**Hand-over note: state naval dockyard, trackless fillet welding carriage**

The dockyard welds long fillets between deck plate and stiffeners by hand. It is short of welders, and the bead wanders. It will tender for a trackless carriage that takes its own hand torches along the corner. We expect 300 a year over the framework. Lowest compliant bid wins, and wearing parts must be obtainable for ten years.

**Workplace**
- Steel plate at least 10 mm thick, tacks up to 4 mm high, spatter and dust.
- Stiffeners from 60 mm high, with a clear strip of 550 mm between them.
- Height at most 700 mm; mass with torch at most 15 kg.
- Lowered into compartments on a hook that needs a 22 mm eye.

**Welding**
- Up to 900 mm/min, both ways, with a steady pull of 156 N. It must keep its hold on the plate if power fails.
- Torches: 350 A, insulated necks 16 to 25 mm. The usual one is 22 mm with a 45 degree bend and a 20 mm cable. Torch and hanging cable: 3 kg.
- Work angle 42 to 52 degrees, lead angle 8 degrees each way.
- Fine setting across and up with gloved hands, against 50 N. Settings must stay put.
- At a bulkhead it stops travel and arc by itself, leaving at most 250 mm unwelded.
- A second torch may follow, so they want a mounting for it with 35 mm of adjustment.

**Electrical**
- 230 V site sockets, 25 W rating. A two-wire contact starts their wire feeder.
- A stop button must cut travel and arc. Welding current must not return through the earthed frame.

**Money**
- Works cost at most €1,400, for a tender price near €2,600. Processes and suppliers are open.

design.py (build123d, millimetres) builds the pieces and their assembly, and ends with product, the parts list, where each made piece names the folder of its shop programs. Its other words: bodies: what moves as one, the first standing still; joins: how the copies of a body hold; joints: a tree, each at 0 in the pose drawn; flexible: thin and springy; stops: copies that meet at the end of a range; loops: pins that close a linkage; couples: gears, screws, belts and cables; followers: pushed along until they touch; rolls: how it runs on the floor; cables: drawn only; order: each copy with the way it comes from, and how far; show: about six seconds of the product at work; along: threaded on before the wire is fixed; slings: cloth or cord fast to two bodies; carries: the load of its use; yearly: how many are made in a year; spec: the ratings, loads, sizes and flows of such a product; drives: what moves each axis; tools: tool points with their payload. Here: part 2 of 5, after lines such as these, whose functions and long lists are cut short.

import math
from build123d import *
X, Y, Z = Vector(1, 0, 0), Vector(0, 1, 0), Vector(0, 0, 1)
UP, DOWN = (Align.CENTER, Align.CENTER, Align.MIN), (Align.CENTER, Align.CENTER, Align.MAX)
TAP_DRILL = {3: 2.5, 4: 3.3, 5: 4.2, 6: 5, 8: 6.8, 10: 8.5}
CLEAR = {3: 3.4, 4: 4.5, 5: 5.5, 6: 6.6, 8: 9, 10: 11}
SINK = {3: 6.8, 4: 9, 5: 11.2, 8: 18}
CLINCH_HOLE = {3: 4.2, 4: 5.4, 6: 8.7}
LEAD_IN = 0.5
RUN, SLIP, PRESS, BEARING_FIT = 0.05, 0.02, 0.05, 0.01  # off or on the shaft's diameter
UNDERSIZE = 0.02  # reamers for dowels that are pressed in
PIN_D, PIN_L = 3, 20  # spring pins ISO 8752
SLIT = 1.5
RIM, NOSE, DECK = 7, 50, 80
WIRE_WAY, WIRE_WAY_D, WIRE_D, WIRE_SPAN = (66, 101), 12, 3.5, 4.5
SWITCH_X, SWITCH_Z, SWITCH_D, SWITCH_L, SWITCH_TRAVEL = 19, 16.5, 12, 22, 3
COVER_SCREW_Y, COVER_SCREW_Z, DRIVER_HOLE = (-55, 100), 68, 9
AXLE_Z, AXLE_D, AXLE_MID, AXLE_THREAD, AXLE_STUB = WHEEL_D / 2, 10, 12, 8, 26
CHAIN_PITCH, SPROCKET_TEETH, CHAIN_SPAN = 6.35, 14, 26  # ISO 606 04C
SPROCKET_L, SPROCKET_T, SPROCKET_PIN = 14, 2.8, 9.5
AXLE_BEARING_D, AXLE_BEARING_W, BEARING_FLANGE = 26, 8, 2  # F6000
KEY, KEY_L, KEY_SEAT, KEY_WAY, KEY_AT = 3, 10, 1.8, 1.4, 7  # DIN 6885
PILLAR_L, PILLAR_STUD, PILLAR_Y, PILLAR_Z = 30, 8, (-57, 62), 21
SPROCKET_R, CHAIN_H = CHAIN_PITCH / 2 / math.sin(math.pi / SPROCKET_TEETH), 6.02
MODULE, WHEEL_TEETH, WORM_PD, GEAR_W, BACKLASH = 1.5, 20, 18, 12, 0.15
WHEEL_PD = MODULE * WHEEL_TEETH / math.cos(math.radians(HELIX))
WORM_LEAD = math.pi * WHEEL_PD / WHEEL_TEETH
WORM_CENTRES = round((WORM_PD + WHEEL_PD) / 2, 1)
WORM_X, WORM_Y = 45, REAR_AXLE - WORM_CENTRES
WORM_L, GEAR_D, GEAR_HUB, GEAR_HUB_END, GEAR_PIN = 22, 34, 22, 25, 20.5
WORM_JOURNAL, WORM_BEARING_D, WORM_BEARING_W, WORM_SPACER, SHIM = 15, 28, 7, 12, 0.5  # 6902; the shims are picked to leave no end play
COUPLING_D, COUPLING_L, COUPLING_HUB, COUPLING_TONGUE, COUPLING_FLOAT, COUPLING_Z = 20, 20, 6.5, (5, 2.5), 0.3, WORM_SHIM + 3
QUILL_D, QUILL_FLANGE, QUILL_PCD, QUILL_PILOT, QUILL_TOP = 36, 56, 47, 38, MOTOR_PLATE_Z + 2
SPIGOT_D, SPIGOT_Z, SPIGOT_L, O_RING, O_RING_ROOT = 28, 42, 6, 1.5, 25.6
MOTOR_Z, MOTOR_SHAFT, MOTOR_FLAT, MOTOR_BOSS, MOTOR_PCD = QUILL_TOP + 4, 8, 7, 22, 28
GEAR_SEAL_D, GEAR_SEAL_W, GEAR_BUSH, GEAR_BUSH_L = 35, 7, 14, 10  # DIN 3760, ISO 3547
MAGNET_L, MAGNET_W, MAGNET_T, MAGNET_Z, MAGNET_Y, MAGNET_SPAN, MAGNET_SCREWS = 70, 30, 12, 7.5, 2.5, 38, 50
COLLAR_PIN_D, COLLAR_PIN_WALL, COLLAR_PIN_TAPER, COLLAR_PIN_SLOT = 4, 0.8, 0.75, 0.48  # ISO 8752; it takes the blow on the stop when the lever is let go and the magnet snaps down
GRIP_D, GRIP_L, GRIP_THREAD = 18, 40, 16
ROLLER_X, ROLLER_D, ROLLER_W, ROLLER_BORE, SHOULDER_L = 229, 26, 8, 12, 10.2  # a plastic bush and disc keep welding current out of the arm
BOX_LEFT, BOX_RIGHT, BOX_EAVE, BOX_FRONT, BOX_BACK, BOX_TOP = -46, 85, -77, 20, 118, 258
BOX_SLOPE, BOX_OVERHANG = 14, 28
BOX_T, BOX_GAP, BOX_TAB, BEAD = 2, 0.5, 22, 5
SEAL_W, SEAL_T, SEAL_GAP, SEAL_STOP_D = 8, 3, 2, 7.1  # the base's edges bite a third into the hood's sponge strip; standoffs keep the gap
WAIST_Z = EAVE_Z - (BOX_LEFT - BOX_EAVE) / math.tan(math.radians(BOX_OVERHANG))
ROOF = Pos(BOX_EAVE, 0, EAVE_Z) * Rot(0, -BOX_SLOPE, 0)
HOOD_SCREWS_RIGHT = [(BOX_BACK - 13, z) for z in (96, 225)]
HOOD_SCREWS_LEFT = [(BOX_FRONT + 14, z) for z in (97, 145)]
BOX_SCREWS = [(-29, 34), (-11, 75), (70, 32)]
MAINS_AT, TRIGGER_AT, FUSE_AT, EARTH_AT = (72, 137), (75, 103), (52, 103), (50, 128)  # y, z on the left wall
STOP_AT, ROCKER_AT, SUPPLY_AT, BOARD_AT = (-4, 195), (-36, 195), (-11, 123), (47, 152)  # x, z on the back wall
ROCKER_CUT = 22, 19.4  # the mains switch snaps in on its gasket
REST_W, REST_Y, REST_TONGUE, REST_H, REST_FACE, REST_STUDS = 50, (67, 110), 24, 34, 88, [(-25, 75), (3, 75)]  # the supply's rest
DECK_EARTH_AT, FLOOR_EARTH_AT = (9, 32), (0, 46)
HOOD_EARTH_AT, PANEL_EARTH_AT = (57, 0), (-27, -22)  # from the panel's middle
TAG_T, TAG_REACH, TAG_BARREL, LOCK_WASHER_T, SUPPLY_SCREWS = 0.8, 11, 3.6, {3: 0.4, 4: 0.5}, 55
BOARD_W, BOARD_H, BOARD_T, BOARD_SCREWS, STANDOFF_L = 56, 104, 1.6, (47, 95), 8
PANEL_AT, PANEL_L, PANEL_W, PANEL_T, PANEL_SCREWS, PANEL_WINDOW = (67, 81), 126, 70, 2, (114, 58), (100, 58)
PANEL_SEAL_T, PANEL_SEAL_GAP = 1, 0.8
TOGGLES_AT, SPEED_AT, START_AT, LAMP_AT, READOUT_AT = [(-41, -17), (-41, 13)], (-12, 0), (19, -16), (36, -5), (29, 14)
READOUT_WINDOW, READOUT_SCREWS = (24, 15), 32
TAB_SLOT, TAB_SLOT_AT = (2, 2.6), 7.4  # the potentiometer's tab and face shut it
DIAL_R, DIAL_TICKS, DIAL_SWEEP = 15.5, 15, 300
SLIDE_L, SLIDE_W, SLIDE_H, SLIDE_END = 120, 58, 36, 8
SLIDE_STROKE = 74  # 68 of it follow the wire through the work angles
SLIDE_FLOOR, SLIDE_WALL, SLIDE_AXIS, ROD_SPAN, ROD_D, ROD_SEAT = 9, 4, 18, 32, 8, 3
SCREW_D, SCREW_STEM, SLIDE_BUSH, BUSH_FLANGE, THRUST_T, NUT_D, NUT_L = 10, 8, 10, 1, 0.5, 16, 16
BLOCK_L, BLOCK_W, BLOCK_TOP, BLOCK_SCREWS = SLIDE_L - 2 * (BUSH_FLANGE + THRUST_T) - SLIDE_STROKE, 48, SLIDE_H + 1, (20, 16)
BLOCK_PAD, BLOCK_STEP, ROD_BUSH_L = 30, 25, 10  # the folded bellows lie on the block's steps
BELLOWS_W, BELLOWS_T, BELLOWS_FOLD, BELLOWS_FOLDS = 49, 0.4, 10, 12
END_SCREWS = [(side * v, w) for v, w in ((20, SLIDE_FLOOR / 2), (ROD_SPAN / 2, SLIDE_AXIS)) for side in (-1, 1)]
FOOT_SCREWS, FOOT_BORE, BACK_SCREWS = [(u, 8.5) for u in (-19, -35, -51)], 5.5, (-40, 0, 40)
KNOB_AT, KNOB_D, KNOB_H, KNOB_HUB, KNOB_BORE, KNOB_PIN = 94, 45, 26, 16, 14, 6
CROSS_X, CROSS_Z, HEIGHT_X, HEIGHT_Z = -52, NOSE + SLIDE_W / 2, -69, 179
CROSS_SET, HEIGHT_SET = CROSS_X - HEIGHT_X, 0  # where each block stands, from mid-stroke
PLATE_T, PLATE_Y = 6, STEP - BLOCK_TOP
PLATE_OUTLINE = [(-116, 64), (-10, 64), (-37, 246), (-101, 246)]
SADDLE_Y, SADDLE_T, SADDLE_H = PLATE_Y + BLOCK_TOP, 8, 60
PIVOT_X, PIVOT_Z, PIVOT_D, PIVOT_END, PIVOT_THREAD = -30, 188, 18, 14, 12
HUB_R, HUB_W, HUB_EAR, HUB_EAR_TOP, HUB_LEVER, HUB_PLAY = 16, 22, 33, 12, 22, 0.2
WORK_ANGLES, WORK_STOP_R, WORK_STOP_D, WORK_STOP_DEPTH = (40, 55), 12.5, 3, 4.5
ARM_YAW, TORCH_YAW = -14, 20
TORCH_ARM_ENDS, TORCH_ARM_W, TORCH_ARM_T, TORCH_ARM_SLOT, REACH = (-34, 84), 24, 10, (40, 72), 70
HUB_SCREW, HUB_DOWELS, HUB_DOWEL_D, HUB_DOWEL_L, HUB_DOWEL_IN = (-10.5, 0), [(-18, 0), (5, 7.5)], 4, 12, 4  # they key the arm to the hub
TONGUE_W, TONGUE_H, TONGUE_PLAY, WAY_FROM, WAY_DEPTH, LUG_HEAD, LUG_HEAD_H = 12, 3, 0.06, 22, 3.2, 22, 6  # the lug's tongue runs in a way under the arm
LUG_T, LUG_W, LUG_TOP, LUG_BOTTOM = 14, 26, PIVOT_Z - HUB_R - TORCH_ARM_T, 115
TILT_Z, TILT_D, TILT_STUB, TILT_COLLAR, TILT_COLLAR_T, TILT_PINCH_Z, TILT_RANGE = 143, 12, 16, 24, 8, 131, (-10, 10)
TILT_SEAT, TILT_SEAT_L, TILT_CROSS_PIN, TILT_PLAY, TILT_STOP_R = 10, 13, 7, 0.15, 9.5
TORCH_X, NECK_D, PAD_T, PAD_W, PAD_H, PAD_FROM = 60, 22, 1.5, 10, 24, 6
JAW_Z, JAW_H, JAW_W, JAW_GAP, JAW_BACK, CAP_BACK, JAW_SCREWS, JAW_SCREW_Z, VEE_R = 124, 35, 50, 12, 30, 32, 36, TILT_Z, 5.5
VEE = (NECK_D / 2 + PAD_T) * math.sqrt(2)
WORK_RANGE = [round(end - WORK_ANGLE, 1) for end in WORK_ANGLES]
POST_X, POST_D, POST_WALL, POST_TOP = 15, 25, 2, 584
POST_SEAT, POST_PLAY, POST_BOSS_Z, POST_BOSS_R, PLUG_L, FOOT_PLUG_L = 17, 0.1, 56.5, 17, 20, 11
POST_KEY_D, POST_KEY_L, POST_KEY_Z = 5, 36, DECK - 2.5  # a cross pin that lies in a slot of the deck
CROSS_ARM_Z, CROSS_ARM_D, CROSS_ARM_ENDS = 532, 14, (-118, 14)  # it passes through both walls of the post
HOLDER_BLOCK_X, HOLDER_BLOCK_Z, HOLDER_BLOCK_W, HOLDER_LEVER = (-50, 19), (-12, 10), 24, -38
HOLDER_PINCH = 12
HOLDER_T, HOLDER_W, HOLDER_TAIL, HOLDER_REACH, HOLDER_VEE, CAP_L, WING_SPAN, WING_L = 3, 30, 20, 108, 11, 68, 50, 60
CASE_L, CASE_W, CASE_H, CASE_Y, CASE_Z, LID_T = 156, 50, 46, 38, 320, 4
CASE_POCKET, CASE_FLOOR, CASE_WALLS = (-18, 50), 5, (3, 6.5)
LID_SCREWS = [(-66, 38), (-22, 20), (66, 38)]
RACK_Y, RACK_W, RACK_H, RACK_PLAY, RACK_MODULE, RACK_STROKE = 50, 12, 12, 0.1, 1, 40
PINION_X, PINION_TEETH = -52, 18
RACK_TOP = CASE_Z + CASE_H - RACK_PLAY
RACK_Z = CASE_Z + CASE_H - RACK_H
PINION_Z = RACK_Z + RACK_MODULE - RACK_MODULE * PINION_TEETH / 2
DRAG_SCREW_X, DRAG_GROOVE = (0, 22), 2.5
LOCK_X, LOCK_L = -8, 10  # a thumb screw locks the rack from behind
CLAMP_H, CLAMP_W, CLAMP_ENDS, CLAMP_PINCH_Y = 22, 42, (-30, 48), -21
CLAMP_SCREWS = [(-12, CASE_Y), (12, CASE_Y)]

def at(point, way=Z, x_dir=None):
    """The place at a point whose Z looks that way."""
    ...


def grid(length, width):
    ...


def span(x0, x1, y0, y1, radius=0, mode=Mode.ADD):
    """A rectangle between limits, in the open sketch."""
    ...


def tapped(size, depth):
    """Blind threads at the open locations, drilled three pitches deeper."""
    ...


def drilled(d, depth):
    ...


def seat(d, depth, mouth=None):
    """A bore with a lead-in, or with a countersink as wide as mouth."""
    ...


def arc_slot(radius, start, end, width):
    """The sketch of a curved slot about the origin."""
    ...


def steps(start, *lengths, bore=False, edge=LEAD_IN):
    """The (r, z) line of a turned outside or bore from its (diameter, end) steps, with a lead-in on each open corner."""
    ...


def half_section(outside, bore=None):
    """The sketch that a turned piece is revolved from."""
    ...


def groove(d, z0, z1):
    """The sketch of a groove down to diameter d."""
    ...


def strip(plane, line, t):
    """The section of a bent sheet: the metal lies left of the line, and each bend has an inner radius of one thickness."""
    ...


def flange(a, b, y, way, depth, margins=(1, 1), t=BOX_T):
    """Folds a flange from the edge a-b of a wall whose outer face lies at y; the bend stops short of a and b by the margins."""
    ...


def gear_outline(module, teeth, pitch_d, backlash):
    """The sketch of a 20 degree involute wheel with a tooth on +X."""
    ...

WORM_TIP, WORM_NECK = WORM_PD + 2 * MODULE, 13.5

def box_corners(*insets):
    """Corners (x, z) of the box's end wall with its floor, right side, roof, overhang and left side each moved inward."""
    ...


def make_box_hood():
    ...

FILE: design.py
def make_box_base():
    bend, edge = 2 * BOX_T, BOX_T + SEAL_GAP
    corners, depth = box_corners(bend, edge + bend, edge, bend, 0), BOX_BACK - BOX_FRONT - edge
    lean = Vector(-math.sin(math.radians(BOX_OVERHANG)), math.cos(math.radians(BOX_OVERHANG)))
    waist = Vector(BOX_LEFT, WAIST_Z) - Z.cross(lean) * bend
    with BuildPart() as base:
        with BuildSketch(Plane.XZ.offset(-BOX_BACK)):
            Polygon(*corners[:4], waist - lean * BOX_T, (BOX_LEFT, WAIST_Z - BOX_T / lean.Y), align=None)
            with Locations(ROCKER_AT):
                Rectangle(*ROCKER_CUT, mode=Mode.SUBTRACT)
        extrude(amount=BOX_T)
        flange(corners[0], corners[1], BOX_BACK, -Y, depth, (bend + BOX_T, 1))
        flange(corners[1], corners[2], BOX_BACK, -Y, BOX_TAB, (2, 0))
        flange(corners[3], waist, BOX_BACK, -Y, depth, (0, 0))
        wall = [(BOX_LEFT, WAIST_Z - BOX_GAP), (BOX_LEFT, DECK), (BOX_RIGHT - edge, DECK)]  # folded up from the floor
        extrude(strip(Plane.XZ.offset(depth - BOX_BACK), wall, BOX_T), amount=bend + BOX_T - depth)
        with BuildSketch(Plane.YZ.offset(BOX_LEFT)):
            span(BOX_BACK - 10, BOX_BACK - BOX_T - BOX_GAP, DECK + bend + BOX_T, WAIST_Z - BOX_GAP)
        extrude(amount=BOX_T)
        for places, d in (([MAINS_AT], 20.2), ([TRIGGER_AT], 16.2), ([FUSE_AT], 12.2), ([EARTH_AT], 4), (HOOD_SCREWS_LEFT, 5)):
            with Locations(*[at((BOX_LEFT, y, z), -X) for y, z in places]):
                drilled(d, BOX_T)
        for (x, z), pattern, d in ((STOP_AT, [(0, 0)], 16.2), (SUPPLY_AT, grid(0, SUPPLY_SCREWS)[:2], CLEAR[3]), (BOARD_AT, grid(*BOARD_SCREWS), CLINCH_HOLE[3])):
            with Locations(*[at((x + u, BOX_BACK, z + v), Y) for u, v in pattern]):
                drilled(d, BOX_T)
        with Locations(*[at((BOX_RIGHT - edge, y, z), X) for y, z in HOOD_SCREWS_RIGHT]):
            drilled(SEAL_STOP_D, BOX_T)
        for places, d in (([(WORM_X, WORM_Y)], QUILL_FLANGE + 2), ([WIRE_WAY], WIRE_WAY_D + 1), ([*BOX_SCREWS, DECK_EARTH_AT], CLEAR[4]), ([*REST_STUDS, FLOOR_EARTH_AT], 4)):
            with Locations(*[(x, y, DECK + BOX_T) for x, y in places]):
                drilled(d, BOX_T)
    return base.part


def make_hood_seal():
    """Sponge strip, stuck into the hood in one closed run along every edge of the base."""
    front, right, tab = BOX_FRONT + BOX_T, BOX_RIGHT - BOX_T, BOX_LEFT + BOX_T + SEAL_GAP
    outer, inner = box_corners(0, BOX_T, BOX_T, 0, 0), box_corners(0, BOX_T, BOX_T, SEAL_W, SEAL_W + 1)
    under = box_corners(0, BOX_T + SEAL_T, BOX_T + SEAL_T, 0, 0)
    with BuildPart() as seal:
        with BuildSketch(Plane.XZ.offset(-front)):
            span(BOX_LEFT, right, DECK, DECK + SEAL_W)
            Polygon(outer[3], outer[4], (BOX_LEFT, WAIST_Z - BOX_T), (inner[4].X, WAIST_Z - BOX_T), inner[4], inner[3], align=None)
        extrude(amount=SEAL_T, dir=Y)
        with BuildSketch(Plane.YZ.offset(tab)):
            span(front, front + SEAL_W, DECK + 2 * BOX_T, WAIST_Z)
        extrude(amount=-SEAL_T)
        with BuildSketch(Plane.YZ.offset(right)):
            span(front, BOX_BACK, DECK, DECK + SEAL_W)
        extrude(amount=-SEAL_T)
        with BuildSketch(Plane.XZ.offset(-BOX_BACK)):
            Polygon(*outer[1:4], *under[3:0:-1], align=None)
        extrude(amount=SEAL_W)
        with BuildSketch(Plane.XZ.offset(-BOX_BACK)):
            Polygon(inner[3], outer[3], under[3], under[3] + inner[3] - outer[3], align=None)
        extrude(amount=BOX_BACK - front)
        add(make_box_hood(), mode=Mode.SUBTRACT)
        with Locations(*[ROOF * Pos(PANEL_AT) * Pos(p) for p in grid(*PANEL_SCREWS)]):
            drilled(SEAL_STOP_D, BOX_T + SEAL_T)
    return seal.part


def make_sealant(sheet, *beads):
    """Fills a folded piece's own seams and corner reliefs flush; each bead is given by its limits in x, y and z."""
    with BuildPart() as outside:
        with BuildSketch(Plane.XZ.offset(-BOX_BACK)):
            Polygon(*box_corners(0, 0, 0, 0, 0), align=None)
        extrude(amount=BOX_BACK - BOX_FRONT)
        fillet([edge for edge in outside.edges() if abs(edge.center().Z - WAIST_Z) > 1], 2 * BOX_T + BOX_GAP)
    with BuildPart() as sealant:
        for x, y, (z0, z1) in beads:
            with BuildSketch(Plane.XY.offset(z0)):
                span(*x, *y)
            extrude(amount=z1 - z0)
        add(outside.part, mode=Mode.INTERSECT)
        add(sheet, mode=Mode.SUBTRACT)
    return sealant.part


HOOD_BEADS = [((BOX_RIGHT - BEAD, BOX_RIGHT), (BOX_FRONT, BOX_FRONT + BEAD), (DECK + SEAL_W, BOX_TOP)),
              ((BOX_RIGHT - 2 * BEAD, BOX_RIGHT), (BOX_FRONT, BOX_FRONT + BEAD + BOX_T), (BOX_TOP - 2 * BEAD, BOX_TOP))]
BASE_BEADS = [((BOX_LEFT, BOX_LEFT + BEAD), (BOX_BACK - BEAD, BOX_BACK), (DECK, WAIST_Z)),
              ((BOX_LEFT, BOX_LEFT + SEAL_W), (BOX_BACK - SEAL_W, BOX_BACK), (DECK, DECK + SEAL_W)),
              ((BOX_LEFT - BEAD, BOX_LEFT + SEAL_W), (BOX_BACK - SEAL_W, BOX_BACK), (WAIST_Z - BEAD, WAIST_Z + BEAD)),
              ((BOX_LEFT - BEAD, BOX_LEFT + SEAL_T), (BOX_FRONT + BOX_T + SEAL_GAP, BOX_BACK), (WAIST_Z - BOX_GAP, WAIST_Z + BOX_T))]
CORNER_BEADS = [((BOX_RIGHT - 3 * BEAD, BOX_RIGHT - BOX_T - SEAL_GAP), (BOX_BACK - SEAL_W, BOX_BACK), (DECK, DECK + SEAL_W))]


def make_panel_gasket():
    with BuildPart() as gasket:
        with BuildSketch():
            RectangleRounded(PANEL_L, PANEL_W, 3)
            RectangleRounded(*PANEL_WINDOW, 3, mode=Mode.SUBTRACT)
            with Locations(*grid(*PANEL_SCREWS)):
                Circle(CLEAR[3] / 2, mode=Mode.SUBTRACT)
        extrude(amount=PANEL_SEAL_T)
    return gasket.part


def make_supply_rest():
    """The supply stands on its two toes, and its tongue is set against the supply's front."""
    with BuildPart() as rest:
        with BuildSketch():
            span(-REST_W / 2, REST_W / 2, *REST_Y, 3)
            span(-REST_TONGUE / 2 - BOX_T, REST_TONGUE / 2 + BOX_T, REST_FACE - 3 * BOX_T, REST_Y[1], mode=Mode.SUBTRACT)
        extrude(amount=BOX_T)
        extrude(strip(Plane.YZ, [(REST_Y[0], 0), (REST_FACE, 0), (REST_FACE, REST_H)], BOX_T), amount=REST_TONGUE / 2, both=True)
        with Locations(*[(x - SUPPLY_AT[0], y, BOX_T) for x, y in REST_STUDS]):
            drilled(CLEAR[5], BOX_T)
        with Locations((BOX_SCREWS[1][0] - SUPPLY_AT[0], BOX_SCREWS[1][1], BOX_T)):
            drilled(DRIVER_HOLE, BOX_T)
    return rest.part


TICK_L, TICK_W, TICK_DEPTH = 3, 0.3, 0.3


def make_panel(ticks=True):
    with BuildPart() as panel:
        with BuildSketch():
            RectangleRounded(PANEL_L, PANEL_W, 3)
            ears = [(READOUT_AT[0] + side * READOUT_SCREWS / 2, READOUT_AT[1]) for side in (-1, 1)]
            for places, d in ((grid(*PANEL_SCREWS) + ears, CLEAR[3]), (TOGGLES_AT, 6.2), ([SPEED_AT], 7.3), ([START_AT], 12.2), ([LAMP_AT], 8.2), ([PANEL_EARTH_AT], 4)):
                with Locations(*places):
                    Circle(d / 2, mode=Mode.SUBTRACT)
            with Locations(READOUT_AT):
                Rectangle(*READOUT_WINDOW, mode=Mode.SUBTRACT)
            with Locations((SPEED_AT[0] + TAB_SLOT_AT, SPEED_AT[1])):
                Rectangle(*TAB_SLOT, mode=Mode.SUBTRACT)
        extrude(amount=PANEL_T)
        if ticks:
            with Locations((*SPEED_AT, PANEL_T)), PolarLocations(DIAL_R, DIAL_TICKS, -DIAL_SWEEP / 2, DIAL_SWEEP, endpoint=True):
                Box(TICK_L, TICK_W, TICK_DEPTH, align=DOWN, mode=Mode.SUBTRACT)
    return panel.part


def make_controller_board():
    with BuildPart() as board:
        with BuildSketch():
            Rectangle(BOARD_W, BOARD_H)
            with Locations(*grid(*BOARD_SCREWS)):
                Circle(1.6, mode=Mode.SUBTRACT)
        extrude(amount=BOARD_T)
    return board.part


# ---------------------------------------------------------------- cross and height slides

def make_slide_body():
    with BuildPart() as body:
        Box(SLIDE_L, SLIDE_W, SLIDE_H, align=UP)
        with Locations((0, 0, SLIDE_FLOOR)):
            Box(SLIDE_L, SLIDE_W - 2 * SLIDE_WALL, SLIDE_H, align=UP, mode=Mode.SUBTRACT)
            with Locations(*FOOT_SCREWS):
                drilled(10, FOOT_BORE)
                drilled(CLEAR[5], SLIDE_FLOOR)
            with Locations(*[(u, 0) for u in BACK_SCREWS]):
                drilled(5, SLIDE_FLOOR)
        with Locations(*[at((end * SLIDE_L / 2, v, w), X * end) for end in (-1, 1) for v, w in END_SCREWS[:2]]):
            tapped(4, 10)
    return body.part


def make_slide_end():
    """The inner face lies on z = 0."""
    with BuildPart() as plate:
        with BuildSketch():
            span(-SLIDE_W / 2, SLIDE_W / 2, 0, SLIDE_H)
            with Locations(*END_SCREWS):
                Circle(CLEAR[4] / 2, mode=Mode.SUBTRACT)
        extrude(amount=SLIDE_END)
        with Locations(at((0, SLIDE_AXIS, 0), -Z)):
            seat(SLIDE_BUSH, SLIDE_END)
        with Locations(*[at((v, w, 0), -Z) for v, w in END_SCREWS[2:]]):
            seat(ROD_D, ROD_SEAT)
    return plate.part


def make_slide_block():
    back = SLIDE_AXIS - NUT_L / 2
    with BuildPart() as block:
        with Locations((0, 0, back)):
            Box(BLOCK_L, BLOCK_W, BLOCK_STEP - back, align=UP)
            Box(BLOCK_PAD, BLOCK_W, BLOCK_TOP - back, align=UP)
        with Locations(*[at((end * BLOCK_L / 2, v, w), X * end) for end in (-1, 1) for v, w in END_SCREWS[2:]]):
            seat(SLIDE_BUSH, BLOCK_L)
        with Locations(at((BLOCK_L / 2, 0, SLIDE_AXIS), X)):
            drilled(CLEAR[SCREW_D], BLOCK_L)
        with Locations(at((0, 0, back), -Z)):
            seat(NUT_D, NUT_L + 0.5)
        with Locations(*[(u, v, BLOCK_TOP) for u, v in grid(*BLOCK_SCREWS)]):
            tapped(5, 9.5)
    return block.part


SLIDE_NUT_LINE = steps(-NUT_L / 2, (NUT_D - RUN, NUT_L / 2))


def make_slide_nut():
    """A barrel nut that floats in the block and finds the screw's line by itself."""
    with BuildPart() as nut:
        revolve(half_section(SLIDE_NUT_LINE), Axis.Z)
        with Locations(at((NUT_D / 2, 0, 0), X)):
            drilled(SCREW_D, NUT_D)
    return nut.part


SCREW_SHOULDER = SLIDE_L / 2 - BUSH_FLANGE - THRUST_T - 2 * RUN
SCREW_THREAD_END = (SLIDE_STROKE + NUT_D) / 2 + 3
LEAD_SCREW_LINE = steps(-SCREW_SHOULDER - 7.5, (SCREW_STEM - RUN, -SCREW_SHOULDER), (SCREW_D, SCREW_SHOULDER), (SCREW_STEM - RUN, KNOB_AT + KNOB_BORE), edge=0.3)


def make_lead_screw():
    with BuildPart() as screw:
        revolve(half_section(LEAD_SCREW_LINE), Axis.Z)
        with Locations(at((SCREW_STEM / 2, 0, KNOB_AT + KNOB_PIN), X)):
            drilled(PIN_D, SCREW_STEM)
    return screw.part


PLATE_SCREWS = [(HEIGHT_X + u, CROSS_Z + v) for u, v in grid(*BLOCK_SCREWS)] + [(HEIGHT_X, HEIGHT_Z + u) for u in BACK_SCREWS]


def make_slide_bracket():
    with BuildPart() as bracket:
        with BuildSketch() as outline:
            Polygon(*PLATE_OUTLINE, align=None)
            fillet(outline.vertices(), 2)
        extrude(amount=PLATE_T)
        with Locations(*[(x, z, PLATE_T) for x, z in PLATE_SCREWS]):
            seat(CLEAR[5], PLATE_T, SINK[5])
    return bracket.part


# ---------------------------------------------------------------- torch mount

SADDLE_SCREWS = [(HEIGHT_X + v, HEIGHT_Z + HEIGHT_SET + u) for u, v in grid(*BLOCK_SCREWS)]


def make_saddle():
    foot, top, side = HEIGHT_Z + HEIGHT_SET - SADDLE_H / 2, HEIGHT_Z + HEIGHT_SET + SADDLE_H / 2, 18
    with BuildPart() as saddle:
        with BuildSketch(Plane.XZ) as outline:
            Polygon((HEIGHT_X - side, foot), (HEIGHT_X + side, foot), (PIVOT_X + HUB_R, PIVOT_Z - 8), (PIVOT_X + HUB_R, PIVOT_Z + 12),
                    (HEIGHT_X + side, top), (HEIGHT_X - side, top), align=None)
            fillet(outline.vertices(), 10)
        extrude(amount=SADDLE_T)
        with Locations(*[at((x, 0, z), Y) for x, z in SADDLE_SCREWS]):
            seat(CLEAR[5], SADDLE_T, SINK[5])
        with Locations(at((PIVOT_X, 0, PIVOT_Z), Y)):
            seat(PIVOT_END, SADDLE_T, PIVOT_END + 0.6)
        with Locations(at((PIVOT_X - WORK_STOP_R, 0, PIVOT_Z), Y)):
            seat(WORK_STOP_D - UNDERSIZE, SADDLE_T)
    return saddle.part


PIVOT_LINE = steps(0.5 - SADDLE_T, (PIVOT_END + PRESS, 0), (PIVOT_D - RUN, HUB_W + HUB_PLAY), (24, HUB_W + HUB_PLAY + 3), edge=0.3)


def make_pivot_pin():
    with BuildPart() as pin:
        revolve(half_section(PIVOT_LINE), Axis.Z)
        with Locations(at((0, 0, PIVOT_LINE[0][1]), -Z)):
            tapped(6, PIVOT_THREAD)  # a screw draws the shoulder against the saddle
    return pin.part


def make_angle_hub(slit=True):
    """Z looks toward the saddle; the torch arm is screwed and dowelled to the underside, and the lever's stud pinches the slit."""
    under = at((HUB_LEVER, -HUB_R, -HUB_W / 2), Y, X) * Rot(0, 0, ARM_YAW)
    with BuildPart() as hub:
        with BuildSketch() as outline:
            Circle(HUB_R)
            span(0, HUB_EAR, -HUB_R, HUB_EAR_TOP)
            fillet(outline.vertices().sort_by_distance((HUB_R / 2, HUB_EAR_TOP))[0], 6)
        extrude(amount=-HUB_W)
        seat(PIVOT_D, HUB_W)
        with Locations(at((HUB_LEVER, HUB_EAR_TOP, -HUB_W / 2), Y)):
            drilled(8.5, HUB_EAR_TOP + HUB_R)
        with Locations(under * at(HUB_SCREW, -Z)):
            tapped(5, 11.5)
        with Locations(*[under * at(p, -Z) for p in HUB_DOWELS]):
            seat(HUB_DOWEL_D + RUN, HUB_DOWEL_IN + LEAD_IN)
        extrude(arc_slot(WORK_STOP_R, 180 + WORK_RANGE[0], 180 + WORK_RANGE[1], WORK_STOP_D + 0.2), amount=-WORK_STOP_DEPTH, mode=Mode.SUBTRACT)
        if slit:
            with Locations((HUB_EAR / 2, 0, 0)):
                Box(HUB_EAR, SLIT, HUB_W, align=DOWN, mode=Mode.SUBTRACT)
    return hub.part


def tongue_way():
    with BuildSketch(Plane.XY.offset(-TORCH_ARM_T), mode=Mode.PRIVATE) as way, Locations(((WAY_FROM + TORCH_ARM_ENDS[1]) / 2, 0)):
        SlotCenterToCenter(TORCH_ARM_ENDS[1] - WAY_FROM, TONGUE_W + TONGUE_PLAY)
    return way.sketch


def make_torch_arm():
    with BuildPart() as arm:
        with BuildSketch():
            span(*TORCH_ARM_ENDS, -TORCH_ARM_W / 2, TORCH_ARM_W / 2, 6)
            with Locations((sum(TORCH_ARM_SLOT) / 2, 0)):
                SlotCenterToCenter(TORCH_ARM_SLOT[1] - TORCH_ARM_SLOT[0], 8.2, mode=Mode.SUBTRACT)
        extrude(amount=-TORCH_ARM_T)
        extrude(tongue_way(), amount=WAY_DEPTH, mode=Mode.SUBTRACT)
        drilled(8, TORCH_ARM_T)
        with Locations(HUB_SCREW):
            drilled(CLEAR[5], TORCH_ARM_T)
        with Locations(*HUB_DOWELS):
            seat(HUB_DOWEL_D - UNDERSIZE, TORCH_ARM_T)
    return arm.part


def lug_outline(top):
    with BuildSketch(Plane.YZ, mode=Mode.PRIVATE) as outline:
        span(-LUG_W / 2, LUG_W / 2, LUG_BOTTOM, top)
        fillet(outline.vertices().group_by(Axis.Y)[0], 9)
    return outline.sketch


def make_swivel_lug(slit=True):
    """The screw across its slit pinches the tilt pin, and sets the lead angle."""
    with BuildPart() as lug:
        extrude(lug_outline(LUG_TOP), amount=LUG_T / 2, both=True)
        with Locations((0, 0, LUG_TOP)):
            Box(LUG_HEAD, LUG_W, LUG_HEAD_H, align=DOWN)
        with BuildSketch(Plane.XY.offset(LUG_TOP)):
            Rectangle(LUG_HEAD, LUG_W)
            Rectangle(2 * LUG_W, TONGUE_W, rotation=ARM_YAW - TORCH_YAW, mode=Mode.INTERSECT)
        extrude(amount=TONGUE_H)
        face = at((LUG_T / 2, 0, TILT_Z), X, Y)
        with Locations(face):
            seat(TILT_D, LUG_T, TILT_D + 0.6)
        extrude(face * arc_slot(TILT_STOP_R, *TILT_RANGE, WORK_STOP_D + 0.2), amount=-WORK_STOP_DEPTH, mode=Mode.SUBTRACT)
        with Locations((0, 0, LUG_TOP + TONGUE_H)):
            drilled(8, 11 + TONGUE_H)
            drilled(TAP_DRILL[8], LUG_TOP + TONGUE_H - TILT_Z)
        with Locations(at((0, -LUG_W / 2, TILT_PINCH_Z), -Y)):
            drilled(CLEAR[6], LUG_W / 2)
            drilled(6, LUG_W)
        if slit:
            with Locations((0, 0, TILT_Z)):
                Box(LUG_T, SLIT, TILT_Z - LUG_BOTTOM, align=DOWN, mode=Mode.SUBTRACT)
    return lug.part


TILT_SHOULDER, TILT_FACE = TORCH_X - JAW_BACK, LUG_T / 2 + TILT_PLAY
TILT_PIN_LINE = steps(-LUG_T / 2 - TILT_STUB, (TILT_D - RUN, TILT_FACE), (TILT_COLLAR, TILT_FACE + TILT_COLLAR_T), (TILT_D, TILT_SHOULDER),
                      (TILT_SEAT - RUN, TILT_SHOULDER + TILT_SEAT_L), edge=0.3)
TILT_PIN_GROOVE = 8, -TILT_FACE - 1.05, -TILT_FACE  # DIN 6799


def make_tilt_pin():
    with BuildPart() as pin:
        revolve(half_section(TILT_PIN_LINE), Axis.Z)
        revolve(groove(*TILT_PIN_GROOVE), Axis.Z, mode=Mode.SUBTRACT)
        with Locations(at((TILT_SEAT / 2, 0, TILT_SHOULDER + TILT_CROSS_PIN), X)):
            drilled(PIN_D, TILT_SEAT)
        with Locations(at((0, -TILT_STOP_R, TILT_FACE), -Z)):
            drilled(WORK_STOP_D - UNDERSIZE, TILT_COLLAR_T)
    return pin.part


def jaw_outline(back):
    """The sketch of a vee jaw on the +X side of the torch; it grips necks of 16 to 25."""
    face, mouth = JAW_GAP / 2, VEE - JAW_GAP / 2
    with BuildSketch(Plane.XY.offset(JAW_Z), mode=Mode.PRIVATE) as outline:
        Polygon((face, -JAW_W / 2), (back, -JAW_W / 2), (back, JAW_W / 2), (face, JAW_W / 2), (face, mouth), (VEE, 0), (face, -mouth), align=None)
        fillet([v for v in outline.vertices() if v.X > face + 1], VEE_R)
    return outline.sketch


def make_clamp_jaw():
    with BuildPart() as jaw:
        extrude(jaw_outline(JAW_BACK), amount=JAW_H)
        with Locations(*[at((JAW_BACK, side * JAW_SCREWS / 2, JAW_SCREW_Z), X) for side in (-1, 1)]):
            drilled(6, JAW_BACK)
        with Locations(at((JAW_BACK, 0, TILT_Z), X)):
            seat(TILT_SEAT, JAW_BACK)
        with Locations((JAW_BACK - TILT_CROSS_PIN, 0, JAW_Z + JAW_H)):
            drilled(PIN_D, JAW_H)
    return jaw.part


def make_clamp_cap():
    with BuildPart() as cap:
        extrude(jaw_outline(CAP_BACK), amount=JAW_H)
        with Locations(*[at((CAP_BACK, side * JAW_SCREWS / 2, JAW_SCREW_Z), X) for side in (-1, 1)]):
            drilled(CLEAR[6], CAP_BACK)
    return cap.part


def make_insulating_pad():
    with BuildPart() as pad:
        with BuildSketch():
            RectangleRounded(PAD_H, PAD_W, 1)
        extrude(amount=PAD_T)
    return pad.part


# ---------------------------------------------------------------- post and cable holders

def make_post():
    with BuildPart() as post:
        with BuildSketch(Plane.XY.offset(DECK - POST_SEAT)):
            Circle(POST_D / 2)
            Circle(POST_D / 2 - POST_WALL, mode=Mode.SUBTRACT)
        extrude(amount=POST_TOP - DECK + POST_SEAT)
        with Locations(at((0, -POST_D / 2, CROSS_ARM_Z), -Y)):
            drilled(CROSS_ARM_D + 0.2, POST_D)
        with Locations(at((POST_D / 2, 0, POST_KEY_Z), X)):
            drilled(POST_KEY_D, POST_D)
    return post.part


PLUG_D = POST_D - 2 * POST_WALL - 0.15
POST_PLUG_LINE = steps(0, (PLUG_D, PLUG_L))


def make_post_plug():
    with BuildPart() as plug:
        revolve(half_section(POST_PLUG_LINE), Axis.Z)
        with Locations((0, 0, PLUG_L)):
            drilled(10, PLUG_L)
    return plug.part


FOOT_PLUG_LINE = steps(0, (PLUG_D, FOOT_PLUG_L))


def make_foot_plug():
    with BuildPart() as plug:
        revolve(half_section(FOOT_PLUG_LINE), Axis.Z)
        with Locations((0, 0, FOOT_PLUG_L)):
            drilled(8, FOOT_PLUG_L)
    return plug.part


CROSS_ARM_LINE = steps(CROSS_ARM_ENDS[0], (CROSS_ARM_D, CROSS_ARM_ENDS[1]), edge=1)


def make_cross_arm():
    with BuildPart() as arm:
        revolve(half_section(CROSS_ARM_LINE), Axis.Z)
    return arm.part


def make_holder_block(slit=True):
    with BuildPart() as block:
        with BuildSketch(Plane.XZ):
            span(*HOLDER_BLOCK_X, *HOLDER_BLOCK_Z, 2)
        extrude(amount=HOLDER_BLOCK_W / 2, both=True)
        with Locations(at((0, HOLDER_BLOCK_W / 2, 0), Y)):
            seat(CROSS_ARM_D, HOLDER_BLOCK_W)
        with Locations((HOLDER_LEVER, 0, HOLDER_BLOCK_Z[1])):
            drilled(8, HOLDER_BLOCK_Z[1] - HOLDER_BLOCK_Z[0])
        with Locations(at((HOLDER_PINCH, 0, HOLDER_BLOCK_Z[0]), -Z)):
            drilled(CLEAR[6], -HOLDER_BLOCK_Z[0])
            drilled(6, HOLDER_BLOCK_Z[1] - HOLDER_BLOCK_Z[0])
        if slit:
            with Locations((HOLDER_BLOCK_X[1] / 2, 0, 0)):
                Box(HOLDER_BLOCK_X[1], HOLDER_BLOCK_W, SLIT, mode=Mode.SUBTRACT)
    return block.part


def vee_line(start, way):
    """The cable's side of a holder strip, with its vee at x = 0."""
    return [(start, 0), (-HOLDER_VEE, 0), (0, way * HOLDER_VEE), (HOLDER_VEE, 0), (CAP_L / 2, 0)][::way]


def make_cable_holder():
    with BuildPart() as holder:
        extrude(strip(Plane.XZ, vee_line(-HOLDER_REACH - HOLDER_TAIL, -1), HOLDER_T), amount=HOLDER_W / 2, both=True)
        fillet(holder.edges().filter_by(Axis.Z), 2)
        with Locations((-HOLDER_REACH, 0)):
            drilled(8.3, HOLDER_T)
        with GridLocations(WING_SPAN, 0, 2, 1):
            drilled(CLINCH_HOLE[6], HOLDER_T)
    return holder.part


def make_cable_cap():
    with BuildPart() as cap:
        extrude(strip(Plane.XZ, vee_line(-CAP_L / 2, 1), HOLDER_T), amount=HOLDER_W / 2, both=True)
        fillet(cap.edges().filter_by(Axis.Z), 2)
        with Locations((0, 0, HOLDER_T)), GridLocations(WING_SPAN, 0, 2, 1):
            drilled(CLEAR[6], HOLDER_T)
    return cap.part


# ---------------------------------------------------------------- upper slide

def make_post_clamp(slit=True):
    with BuildPart() as clamp:
        with BuildSketch():
            span(-CLAMP_W / 2, CLAMP_W / 2, *CLAMP_ENDS, 3)
        extrude(amount=-CLAMP_H)
        seat(POST_D + 0.1, CLAMP_H)
        with Locations(at((-CLAMP_W / 2, CLAMP_PINCH_Y, -CLAMP_H / 2), -X)):
            drilled(CLEAR[6], CLAMP_W / 2)
            drilled(6, CLAMP_W)
        with Locations(*CLAMP_SCREWS):
            tapped(5, 13)
        if slit:
            with Locations((0, CLAMP_ENDS[0] / 2, 0)):
                Box(SLIT, -CLAMP_ENDS[0], CLAMP_H, align=DOWN, mode=Mode.SUBTRACT)
    return clamp.part


CASE_TOP, CASE_FRONT, CASE_BACK = CASE_Z + CASE_H, CASE_Y - CASE_W / 2, CASE_Y + CASE_W / 2
CASE_HOLLOWS = [(3 - CASE_L / 2, CASE_POCKET[0] - 3, 13), (CASE_POCKET[1] + 3, CASE_L / 2 - 3, 28)]  # from below: x from, x to, depth


def make_rack_case():
    with BuildPart() as case:
        with Locations((0, CASE_Y, CASE_Z)):
            Box(CASE_L, CASE_W, CASE_H, align=UP)
        with BuildSketch(Plane.XY.offset(CASE_Z + CASE_FLOOR)):
            span(*CASE_POCKET, CASE_FRONT + CASE_WALLS[0], CASE_BACK - CASE_WALLS[1], 8.5)
        extrude(amount=CASE_H, mode=Mode.SUBTRACT)
        for x0, x1, depth in CASE_HOLLOWS:
            with BuildSketch(Plane.XY.offset(CASE_Z)):
                span(x0, x1, CASE_FRONT + 3, CASE_BACK - 3, 8.5)
            extrude(amount=depth, mode=Mode.SUBTRACT)
        with Locations((0, RACK_Y, RACK_Z)):
            Box(CASE_L, RACK_W, RACK_H, align=UP, mode=Mode.SUBTRACT)
        with Locations(at((PINION_X, CASE_BACK, PINION_Z), Y)):
            drilled(RACK_MODULE * (PINION_TEETH + 3), CASE_BACK - RACK_Y + RACK_W / 2 + RACK_PLAY)
            drilled(SCREW_STEM, CASE_W)
        with Locations(*[(x, y, CASE_Z + CASE_FLOOR) for x, y in CLAMP_SCREWS]):
            drilled(CLEAR[5], CASE_FLOOR)
        with Locations(*[(x, y, CASE_TOP) for x, y in LID_SCREWS]):
            tapped(5, 10)
        with Locations(at((LOCK_X, CASE_BACK, RACK_Z + RACK_H / 2), Y)):
            drilled(5, CASE_BACK - RACK_Y)
    return case.part


def make_rack_lid():
    with BuildPart() as lid:
        with Locations((0, CASE_Y)):
            Box(CASE_L, CASE_W, LID_T, align=UP)
        with Locations(*[(x, y, LID_T) for x, y in LID_SCREWS]):
            seat(CLEAR[5], LID_T, SINK[5])
        with Locations(*[(x, RACK_Y, LID_T) for x in DRAG_SCREW_X]):
            drilled(4, LID_T)
    return lid.part


RACK_GAPS, RACK_PITCH = 19, math.pi * RACK_MODULE


def make_rack():
    """Teeth downward; the two screws that reach into the groove in its back end the stroke."""
    slope = math.tan(math.radians(20))
    root, mouth = RACK_PITCH / 4 - 1.25 * RACK_MODULE * slope, RACK_PITCH / 4 + RACK_MODULE * slope
    with BuildPart() as rack:
        Box(CASE_L, RACK_W - RACK_PLAY, RACK_TOP - RACK_Z, align=UP)
        with BuildSketch(Plane.XZ), Locations((PINION_X, 0)), GridLocations(RACK_PITCH, 0, RACK_GAPS, 1):
            Polygon((-mouth, 0), (mouth, 0), (root, 2.25 * RACK_MODULE), (-root, 2.25 * RACK_MODULE), align=None)
        extrude(amount=RACK_W, both=True, mode=Mode.SUBTRACT)
        with BuildSketch(Plane.XY.offset(RACK_TOP - RACK_Z)), Locations((sum(DRAG_SCREW_X) / 2, 0)):
            SlotOverall(DRAG_SCREW_X[1] - DRAG_SCREW_X[0] + RACK_STROKE + 4, 5)
        extrude(amount=-DRAG_GROOVE, mode=Mode.SUBTRACT)
        with Locations(at((CASE_L / 2, 0, RACK_H / 2), X)):
            tapped(6, 12)  # takes the second torch's holder
    return rack.part


PINION_KNOB, PINION_FACE = CASE_FRONT - RACK_PLAY, RACK_Y - RACK_W / 2
PINION_LINE = steps(PINION_KNOB - KNOB_BORE, (SCREW_STEM - RUN, PINION_FACE), (RACK_MODULE * (PINION_TEETH + 2) - 0.1, PINION_FACE + RACK_W), edge=0.3)


def make_pinion():
    with BuildPart() as pinion:
        extrude(gear_outline(RACK_MODULE, PINION_TEETH, RACK_MODULE * PINION_TEETH, 0.1), amount=CASE_BACK, both=True)
        revolve(half_section(PINION_LINE), Axis.Z, mode=Mode.INTERSECT)
        with Locations(at((SCREW_STEM / 2, 0, PINION_KNOB - KNOB_PIN), X)):
            drilled(PIN_D, SCREW_STEM)
    return pinion.part

# ---------------------------------------------------------------- standard parts

SCREW_HEADS = {  # diameter, height, key
    "ISO4762": {4: (7, 4, 3), 5: (8.5, 5, 4), 6: (10, 6, 5)},
    "ISO7380": {3: (5.7, 1.65, 2), 4: (7.6, 2.2, 2.5), 5: (9.5, 2.75, 3), 6: (10.5, 3.3, 4)},
    "ISO10642": {3: (6.72, 1.86, 2), 4: (8.96, 2.48, 2.5), 5: (11.2, 3.1, 3), 8: (17.92, 4.96, 5)},
    "ISO4026": {4: (4, 2.8, 2), 6: (6, 4.2, 3)},
}


def key_socket(top, key, depth):
    with BuildSketch(Plane.XY.offset(top), mode=Mode.PRIVATE) as hexagon:
        RegularPolygon(key / 2, 6, major_radius=False)
    extrude(hexagon.sketch, amount=-depth, mode=Mode.SUBTRACT)


def make_screw(name):
    standard, size = name.split(" M")
    d, length = map(int, size.split("x"))
    head, high, key = SCREW_HEADS[standard][d]
    top = {"ISO4762": [(d / 2, 0), (head / 2, 0), (head / 2, 0.9 * high), (0.45 * head, high)],
           "ISO7380": [(d / 2, 0), (head / 2, 0), (head / 2, 0.15 * high), (0.42 * head, 0.55 * high), (0.28 * head, high)],
           "ISO10642": [(d / 2, -high), (head / 2, 0)], "ISO4026": [(d / 2, 0)]}[standard]
    with BuildPart() as screw:
        revolve(half_section([(0.4 * d, -length), (d / 2, 0.1 * d - length), *top]), Axis.Z)
        key_socket(top[-1][1], key, 0.55 * high)
    return screw.part


def make_ring(bore, outside, length):
    with BuildPart() as ring:
        Cylinder(outside / 2, length, align=UP)
        Hole(bore / 2)
    return ring.part


def make_dowel(d, length):
    with BuildPart() as pin:
        revolve(half_section(steps(0, (d, length), edge=d / 10)), Axis.Z)
    return pin.part


def make_spring_pin(length, d=PIN_D):
    with BuildPart() as pin:
        revolve(half_section(steps(-length / 2, (d, length / 2), edge=d / 10)), Axis.Z)
        Hole(0.3 * d)
        with Locations((0, -d / 2)):
            Box(0.12 * d, d, length, mode=Mode.SUBTRACT)
    return pin.part


def make_collar_pin():
    """Its slot lies in the line of the load."""
    with BuildPart() as pin:
        with Locations((0, 0, -PIN_L / 2)):
            Cylinder(COLLAR_PIN_D / 2, PIN_L)
            chamfer(pin.edges().filter_by(GeomType.CIRCLE), COLLAR_PIN_TAPER, COLLAR_PIN_WALL / 2)
            Cylinder(COLLAR_PIN_D / 2 - COLLAR_PIN_WALL, PIN_L, mode=Mode.SUBTRACT)
        with Locations((0, -COLLAR_PIN_D / 2, -PIN_L / 2)):
            Box(COLLAR_PIN_SLOT, COLLAR_PIN_D, PIN_L, mode=Mode.SUBTRACT)
    return pin.part


def make_nut(d, flats, high, collar=0):
    with BuildPart() as nut:
        with BuildSketch():
            RegularPolygon(flats / 2, 6, major_radius=False)
        extrude(amount=high)
        revolve(half_section(steps(0, (1.2 * flats, high), edge=min(0.1 * flats, 0.4 * high))), Axis.Z, mode=Mode.INTERSECT)
        if collar:
            Cylinder(0.47 * flats, high + collar, align=UP)
            fillet(nut.edges().sort_by(Axis.Z)[-1], 0.9)
        Hole(d / 2)
    return nut.part


def make_dome_nut():
    with BuildPart() as nut:
        add(make_nut(8, 13, 6.4))
        Cylinder(6.15, 16, align=UP)
        fillet(nut.edges().sort_by(Axis.Z)[-1], 5.9)
        Cylinder(4, 9.6, align=UP, mode=Mode.SUBTRACT)
    return nut.part


def make_hexagon_bolt(d, length, flats, high):
    with BuildPart() as bolt:
        add(make_nut(d / 2, flats, high))
        revolve(half_section([(0.4 * d, -length), (d / 2, 0.1 * d - length), (d / 2, high)]), Axis.Z)
    return bolt.part


def make_clinch_nut(d, body, high):
    with BuildPart() as nut:
        Cylinder(body / 2, high, align=UP)
        Cylinder(CLINCH_HOLE[d] / 2, 0.9, align=DOWN)
        Hole(d / 2)
    return nut.part


def make_bush(bore, outside, length, rim):
    with BuildPart() as bush:
        Cylinder(outside / 2, length - BUSH_FLANGE, align=DOWN)
        chamfer(bush.edges().sort_by(Axis.Z)[0], LEAD_IN)
        Cylinder(rim / 2, BUSH_FLANGE, align=UP)
        Hole(bore / 2)
    return bush.part


def make_e_clip():
    with BuildPart() as clip:
        with BuildSketch():
            Circle(8)
            Circle(4, mode=Mode.SUBTRACT)
            span(0, 8, -3.4, 3.4, mode=Mode.SUBTRACT)
        extrude(amount=1)
    return clip.part


def make_axle_bearing_outer():
    with BuildPart() as ring:
        revolve(half_section(steps(0, (28, BEARING_FLANGE), (AXLE_BEARING_D, AXLE_BEARING_W), edge=0.3),
                             [(10.6, 0), (10.6, 0.3), (7.65, 0.3), (7.65, 7.7), (10.6, 7.7), (10.6, AXLE_BEARING_W)]), Axis.Z)
    return ring.part


def make_worm_bearing_outer():
    with BuildPart() as ring:
        revolve(half_section(steps(0, (WORM_BEARING_D, WORM_BEARING_W), edge=0.3),
                             [(11.9, 0), (11.9, 0.3), (9.7, 0.3), (9.7, 6.7), (11.9, 6.7), (11.9, WORM_BEARING_W)]), Axis.Z)
    return ring.part


def make_sprocket():
    with BuildPart() as sprocket:
        with BuildSketch():
            Circle(SPROCKET_R + 1.5)
            with PolarLocations(SPROCKET_R, SPROCKET_TEETH):
                Circle(1.68, mode=Mode.SUBTRACT)
                Polygon((-0.7, -1.5), (2, -2.7), (2, 2.7), (-0.7, 1.5), align=None, mode=Mode.SUBTRACT)
        extrude(amount=SPROCKET_T)
        Cylinder(PIN_L / 2, SPROCKET_L, align=UP)
        Hole(AXLE_D / 2)
        with Locations(at((PIN_L / 2, 0, SPROCKET_PIN), X)):
            drilled(PIN_D, PIN_L)
    return sprocket.part


def wheel_gap(z):
    """The sketch of the gap that the worm sweeps out of the wheel, z from its middle plane; the worm lies on +X, along Y."""
    slope, rise, pitch_r = math.tan(math.radians(20)), WORM_LEAD / (2 * math.pi), WHEEL_PD / 2
    root, rim = WORM_CENTRES - math.sqrt((WORM_TIP / 2 + MODULE / 4) ** 2 - z**2), GEAR_D / 2 + 0.3

    def flank(r, side):
        reach, angles = math.acos(root / r), []
        for k in range(-40, 41):
            turn = reach * k / 40
            depth = WORM_CENTRES - r * math.cos(turn)
            half = (WORM_LEAD / 2 + BACKLASH) / 2 - (math.hypot(depth, z) - WORM_PD / 2) * slope
            angles.append(turn + (side * half + rise * math.atan2(z, depth) - r * math.sin(turn)) / pitch_r)
        return Vector(r, 0).rotate(Axis.Z, math.degrees(max(angles) if side > 0 else min(angles)))

    flanks = [[flank(root + (rim - root) * k / 5, side) for k in range(6)] for side in (-1, 1)]
    with BuildSketch(Plane.XY.offset(z), mode=Mode.PRIVATE) as gap:
        with BuildLine():
            Spline(flanks[0])
            Line(flanks[0][-1], flanks[1][-1])
            Spline(flanks[1][::-1])
            Line(flanks[1][0], flanks[0][0])
        make_face()
    return gap.sketch


def make_worm_wheel():
    sections = [wheel_gap((GEAR_W + 0.4) * k / 4) for k in range(-2, 3)]
    with BuildPart() as gap:
        loft(sections)
    with BuildPart() as wheel:
        revolve(half_section(steps(-GEAR_W / 2, (GEAR_D, GEAR_W / 2), (GEAR_HUB, GEAR_HUB_END)), steps(-GEAR_W / 2, (AXLE_MID, GEAR_HUB_END), bore=True)), Axis.Z)
        Torus(WORM_CENTRES, WORM_PD / 2 - MODULE, mode=Mode.SUBTRACT)  # throat
        with PolarLocations(0, WHEEL_TEETH):
            add(gap.part, mode=Mode.SUBTRACT)
        with Locations(at((0, GEAR_HUB / 2, GEAR_PIN), Y)):
            drilled(PIN_D, GEAR_HUB)
    return wheel.part


def make_gear_seal():
    """The air side lies on z = 0."""
    r, room, w = GEAR_HUB / 2, (GEAR_SEAL_D - GEAR_HUB) / 2, GEAR_SEAL_W
    ring = [(0.93, 0), (1, 0.1), (1, 0.9), (0.93, 1), (0.72, 1), (0.72, 0.28)]
    lip = [(0.36, 0.28), (0.36, 0.95), (0.23, 0.95), (-0.03, 0.72), (0.2, 0.28), (0.2, 0)]
    with BuildPart() as seal:
        with BuildSketch(Plane.XZ):
            Polygon(*[(r + a * room, b * w) for a, b in ring], *[(r + a * w, b * w) for a, b in lip], align=None)
        revolve(axis=Axis.Z)
    return seal.part


def make_o_ring():
    with BuildPart() as ring:
        Torus((SPIGOT_D - O_RING) / 2, O_RING / 2)
    return ring.part


def make_coupling_hub():
    with BuildPart() as hub:
        Cylinder(COUPLING_D / 2, COUPLING_HUB, align=UP)
        with BuildSketch(Plane.XY.offset(COUPLING_HUB)):
            Circle(COUPLING_D / 2)
            Rectangle(COUPLING_D, COUPLING_TONGUE[0], rotation=45, mode=Mode.INTERSECT)
        extrude(amount=COUPLING_TONGUE[1])
        Hole(MOTOR_SHAFT / 2)
        with Locations(at((COUPLING_D / 2, 0, COUPLING_HUB / 2), X)):
            drilled(4, COUPLING_D / 2)
    return hub.part


def make_coupling_disc():
    half = COUPLING_L / 2 - COUPLING_HUB - COUPLING_FLOAT
    with BuildPart() as disc:
        Cylinder(COUPLING_D / 2, 2 * half)
        Hole(MOTOR_SHAFT / 2 + 0.5)
        with Locations(*[at(way * half, way, X) for way in (Z, -Z)]):
            Box(2 * COUPLING_D, *COUPLING_TONGUE, rotation=(0, 0, -45), align=DOWN, mode=Mode.SUBTRACT)
    return disc.part


def make_wrapped_bush(bore, outside, length):
    with BuildPart() as bush:
        revolve(half_section(steps(0, (outside, length), edge=0.3), steps(0, (bore, length), bore=True, edge=0.2)), Axis.Z)
    return bush.part


def make_pillar():
    with BuildPart() as pillar:
        with BuildSketch():
            RegularPolygon(4, 6, major_radius=False)
        extrude(amount=PILLAR_L)
        Cylinder(2.5, PILLAR_STUD, align=DOWN)
        with Locations((0, 0, PILLAR_L)):
            drilled(5, PILLAR_L / 3)
    return pillar.part


def make_grip():
    with BuildPart() as grip:
        Cylinder(GRIP_D / 2, GRIP_L, align=UP)
        fillet(grip.edges().sort_by(Axis.Z)[-1], 4)
        chamfer(grip.edges().sort_by(Axis.Z)[0], 1)
        Cylinder(3, GRIP_THREAD, align=UP, mode=Mode.SUBTRACT)
    return grip.part


def make_key():
    with BuildPart() as key:
        with BuildSketch():
            SlotOverall(KEY_L, KEY)
        extrude(amount=KEY)
    return key.part


def make_magnet():
    with BuildPart() as magnet:
        Box(MAGNET_L, MAGNET_W, MAGNET_T, align=UP)
        chamfer(magnet.edges(), 0.5)
        with Locations(at((0, 0, 0), -Z, X)), GridLocations(MAGNET_SCREWS, 0, 2, 1):
            seat(CLEAR[4], MAGNET_T, SINK[4])
    return magnet.part


def make_shoulder_screw():
    with BuildPart() as screw:
        revolve(half_section(steps(-13, (8, 0), (9.97, SHOULDER_L), (16, SHOULDER_L + 7), edge=0.2)), Axis.Z)
        key_socket(SHOULDER_L + 7, 5, 4)
    return screw.part


def make_guide_rod():
    half = SLIDE_L / 2 + ROD_SEAT
    with BuildPart() as rod:
        revolve(half_section(steps(-half, (ROD_D - 0.03, half))), Axis.Z)
        with Locations(*[at(Z * end * half, Z * end) for end in (-1, 1)]):
            drilled(4, 12)
    return rod.part


def make_bellows(length):
    """A flat pleated cover between two end leaves, along X."""
    run = (length - BELLOWS_T) / BELLOWS_FOLDS
    depth = math.sqrt(BELLOWS_FOLD**2 - run**2)
    high = BELLOWS_T * BELLOWS_FOLD / run
    pleats = [(BELLOWS_T / 2 + k * run, (depth - high) * (k % 2 - 0.5)) for k in range(BELLOWS_FOLDS + 1)]
    with BuildPart() as bellows:
        with BuildSketch(Plane.XZ):
            Polygon(*[(x, z - side * high / 2) for side in (1, -1) for x, z in pleats[::side]], align=None)
            for x in (0, length - BELLOWS_T):
                span(x, x + BELLOWS_T, -BELLOWS_FOLD / 2, BELLOWS_FOLD / 2)
        extrude(amount=BELLOWS_W / 2, both=True)
    return bellows.part


def make_star_knob(d):
    with BuildPart() as knob:
        with BuildSketch(Plane.XY.offset(KNOB_H / 2)) as star:
            Circle(d / 2)
            with PolarLocations(0.56 * d, 5):
                Circle(0.23 * d, mode=Mode.SUBTRACT)
            fillet(star.vertices(), 0.06 * d)
        extrude(amount=KNOB_H / 2)
        fillet(knob.edges().group_by(Axis.Z)[-1], 2)
        Cylinder(KNOB_HUB / 2, KNOB_H / 2, align=UP)
        Cylinder(SCREW_STEM / 2, KNOB_BORE, align=UP, mode=Mode.SUBTRACT)
        with Locations(at((KNOB_HUB / 2, 0, KNOB_PIN), X)):
            drilled(PIN_D, KNOB_HUB)
    return knob.part


LONG_LEVER, SHORT_LEVER = (78, 22, 16, 8, 31, 47), (63, 18.5, 13, 6, 26, 39)  # length, hub, collar, seat, hub height, tip height


def make_lever_stud(sizes, stud):
    _, hub, collar, foot, high, _ = sizes
    with BuildPart() as insert:
        revolve(half_section(steps(-stud, (8, 0), (collar, foot), (0.6 * hub, foot + 0.3 * high), (0.24 * hub, 0.86 * high), (0.46 * hub, 0.98 * high))), Axis.Z)
        key_socket(0.98 * high, 3, 2)
    return insert.part


def make_lever_handle(sizes):
    length, hub, _, foot, high, tip = sizes
    with BuildPart() as lever:
        for x, z, w, h in [(0, 0.72 * high, 0.7, 0.5), (length, tip - 0.2 * hub, 0.5, 0.38)]:
            with BuildSketch(Plane((x, 0, z), x_dir=Y, z_dir=X)):
                RectangleRounded(w * hub, h * hub, 0.16 * hub)
        loft()
        fillet(lever.edges().group_by(Axis.X)[-1], 0.13 * hub)
        with BuildSketch(Plane.XZ) as boss:
            Polygon((0, foot), (hub / 2, foot), (0.45 * hub, high), (0, high), align=None)
            fillet(boss.vertices().sort_by_distance((hub, high))[0], 0.08 * hub)
        revolve(axis=Axis.Z)
        room = [(0.31 * hub, 0), (0.31 * hub, foot + 0.31 * high), (0.13 * hub, foot + 0.31 * high), (0.13 * hub, 0.7 * high), (0.24 * hub, 0.7 * high), (0.24 * hub, tip)]
        revolve(half_section(room), Axis.Z, mode=Mode.SUBTRACT)
    return lever.part


def make_wing_screw():
    with BuildPart() as screw:
        Cone(6.5, 5.5, 8, align=UP)
        with BuildSketch(Plane.XZ) as wings:
            Polygon((-5, 1.5), (5, 1.5), (19, 12), (10, 19), (3, 7.5), (-3, 7.5), (-10, 19), (-19, 12), align=None)
            fillet([v for v in wings.vertices() if v.Y > 10], 4)
        extrude(amount=1.3, both=True)
        Cylinder(3, WING_L, align=DOWN)
        chamfer(screw.edges().group_by(Axis.Z)[0], 0.6)
    return screw.part


def make_thumb_screw():
    with BuildPart() as screw:
        revolve(half_section(steps(-LOCK_L, (5, 0), (10, 7.5), (20, 11.5))), Axis.Z)
        with BuildSketch(), PolarLocations(10, 36):
            Rectangle(0.6, 0.6, rotation=45)
        extrude(amount=11.5, mode=Mode.SUBTRACT)  # straight knurl
    return screw.part


def make_end_switch():
    with BuildPart() as switch:
        add(make_nut(6.1, 14, 5))
        Cylinder(SWITCH_D / 2, SWITCH_L, align=DOWN)
        with Locations((-3, 0, -SWITCH_L), (3, 0, -SWITCH_L)):
            Box(0.8, 2.8, 5, align=DOWN)
        drilled(6.1, 5 + SWITCH_TRAVEL)
    return switch.part


def make_end_switch_plunger():
    with BuildPart() as plunger:
        revolve(half_section(steps(-5, (6, 20), (10, 26))), Axis.Z)
    return plunger.part


MAINS_PINS, TRIGGER_PINS = (20, 3), (16, 2)  # thread, pins
EARTH_LEAD, PLUG_ELBOW, PLUG_TAIL = 3, 28, 30  # the earth pin makes first and breaks last; angled plugs keep the leads out of the magnet lever's way


def make_socket(d, pins, lead=0):
    with BuildPart() as socket:
        revolve(half_section(steps(-14.5, (d, -2.5), (d + 4, 0), (d, 13), edge=0.3)), Axis.Z)
        with Locations((0, 0, 13)):
            drilled(d - 3, 12.5)
        for k, place in enumerate(PolarLocations(0.275 * d, pins), 1):
            with Locations(place * Pos(0, 0, -8.5)):
                drilled(5, 6)  # each terminal is shrouded in a cell of its own
            with Locations(place * Pos(0, 0, -13.5)):
                Cylinder(1.25, 22 + lead * (k == pins), align=UP)
        with Locations((0, d / 2 - 1.5)):
            Box(1.5, 1.6, 12, align=UP)  # key
    return socket.part


def make_plug(d, pins, lead=0):
    with BuildPart() as plug:
        revolve(half_section(steps(1, (d - 3.3, 13), (d - 1, 14.6), (d - 3, 16.4), (d + 1, PLUG_ELBOW + d / 2 + 1), edge=0.3)), Axis.Z)
        with Locations(at((0, 0, PLUG_ELBOW), X)):
            Cylinder(d / 2 - 2.5, PLUG_TAIL, align=UP)  # cord grip
        with PolarLocations(0.275 * d, pins):
            Cylinder(1.25, 9 + lead, align=UP, mode=Mode.SUBTRACT)
        with Locations((0, d / 2 - 1.5)):
            Box(1.8, 2, 12.5, align=UP, mode=Mode.SUBTRACT)
    return plug.part


def make_plug_ring(d):
    with BuildPart() as ring:
        revolve(half_section(steps(4.5, (d + 3.5, 16.2)), [(d / 2, 4.5), (d / 2, 14.6), (d / 2 - 1.4, 14.6), (d / 2 - 1.4, 16.2)]), Axis.Z)
    return ring.part


def make_fuse_holder():
    with BuildPart() as holder:
        revolve(half_section(steps(-24, (10, -10), (12, 0), (15, 3), (12.5, 11), edge=0.3)), Axis.Z)
        with Locations((-3, 0, -24), (3, 0, -24)):
            Box(0.5, 2.8, 5, align=DOWN)
        with Locations((0, 0, 11)):
            Box(8, 1.2, 2, mode=Mode.SUBTRACT)
    return holder.part


def make_earth_tag():
    with BuildPart() as tag:
        with BuildSketch():
            Circle(4)
            span(0, TAG_REACH, -1.4, 1.4)
            Circle(2.15, mode=Mode.SUBTRACT)
        extrude(amount=TAG_T)
        with BuildSketch(Plane.YZ.offset(TAG_REACH)), Locations((0, TAG_BARREL / 2)):  # crimp barrel
            RectangleRounded(TAG_BARREL, TAG_BARREL, 1.2)
            Circle(TAG_BARREL / 2 - TAG_T - 0.1, mode=Mode.SUBTRACT)
        extrude(amount=-5)
    return tag.part


def make_toothed_washer(size):
    with BuildPart() as washer:
        with BuildSketch():
            Circle(size)
            Circle(size / 2 + 0.15, mode=Mode.SUBTRACT)
            with PolarLocations(size, 2 * size):
                Rectangle(0.4 * size, 1, mode=Mode.SUBTRACT)
        extrude(amount=LOCK_WASHER_T[size])
    return washer.part


def make_cable_bush():
    with BuildPart() as bush:
        revolve(half_section(steps(-9, (WIRE_WAY_D, 0), (17, 1.5))), Axis.Z)
        with GridLocations(WIRE_SPAN, 0, 2, 1):
            Hole(WIRE_D / 2)
    return bush.part


def make_readout():
    with BuildPart() as readout:
        Box(38, 20, 9, align=DOWN)
        Box(READOUT_WINDOW[0] - 0.6, READOUT_WINDOW[1] - 0.6, PANEL_T, align=UP)
        with GridLocations(READOUT_SCREWS, 0, 2, 1):
            drilled(3, 7)
    return readout.part
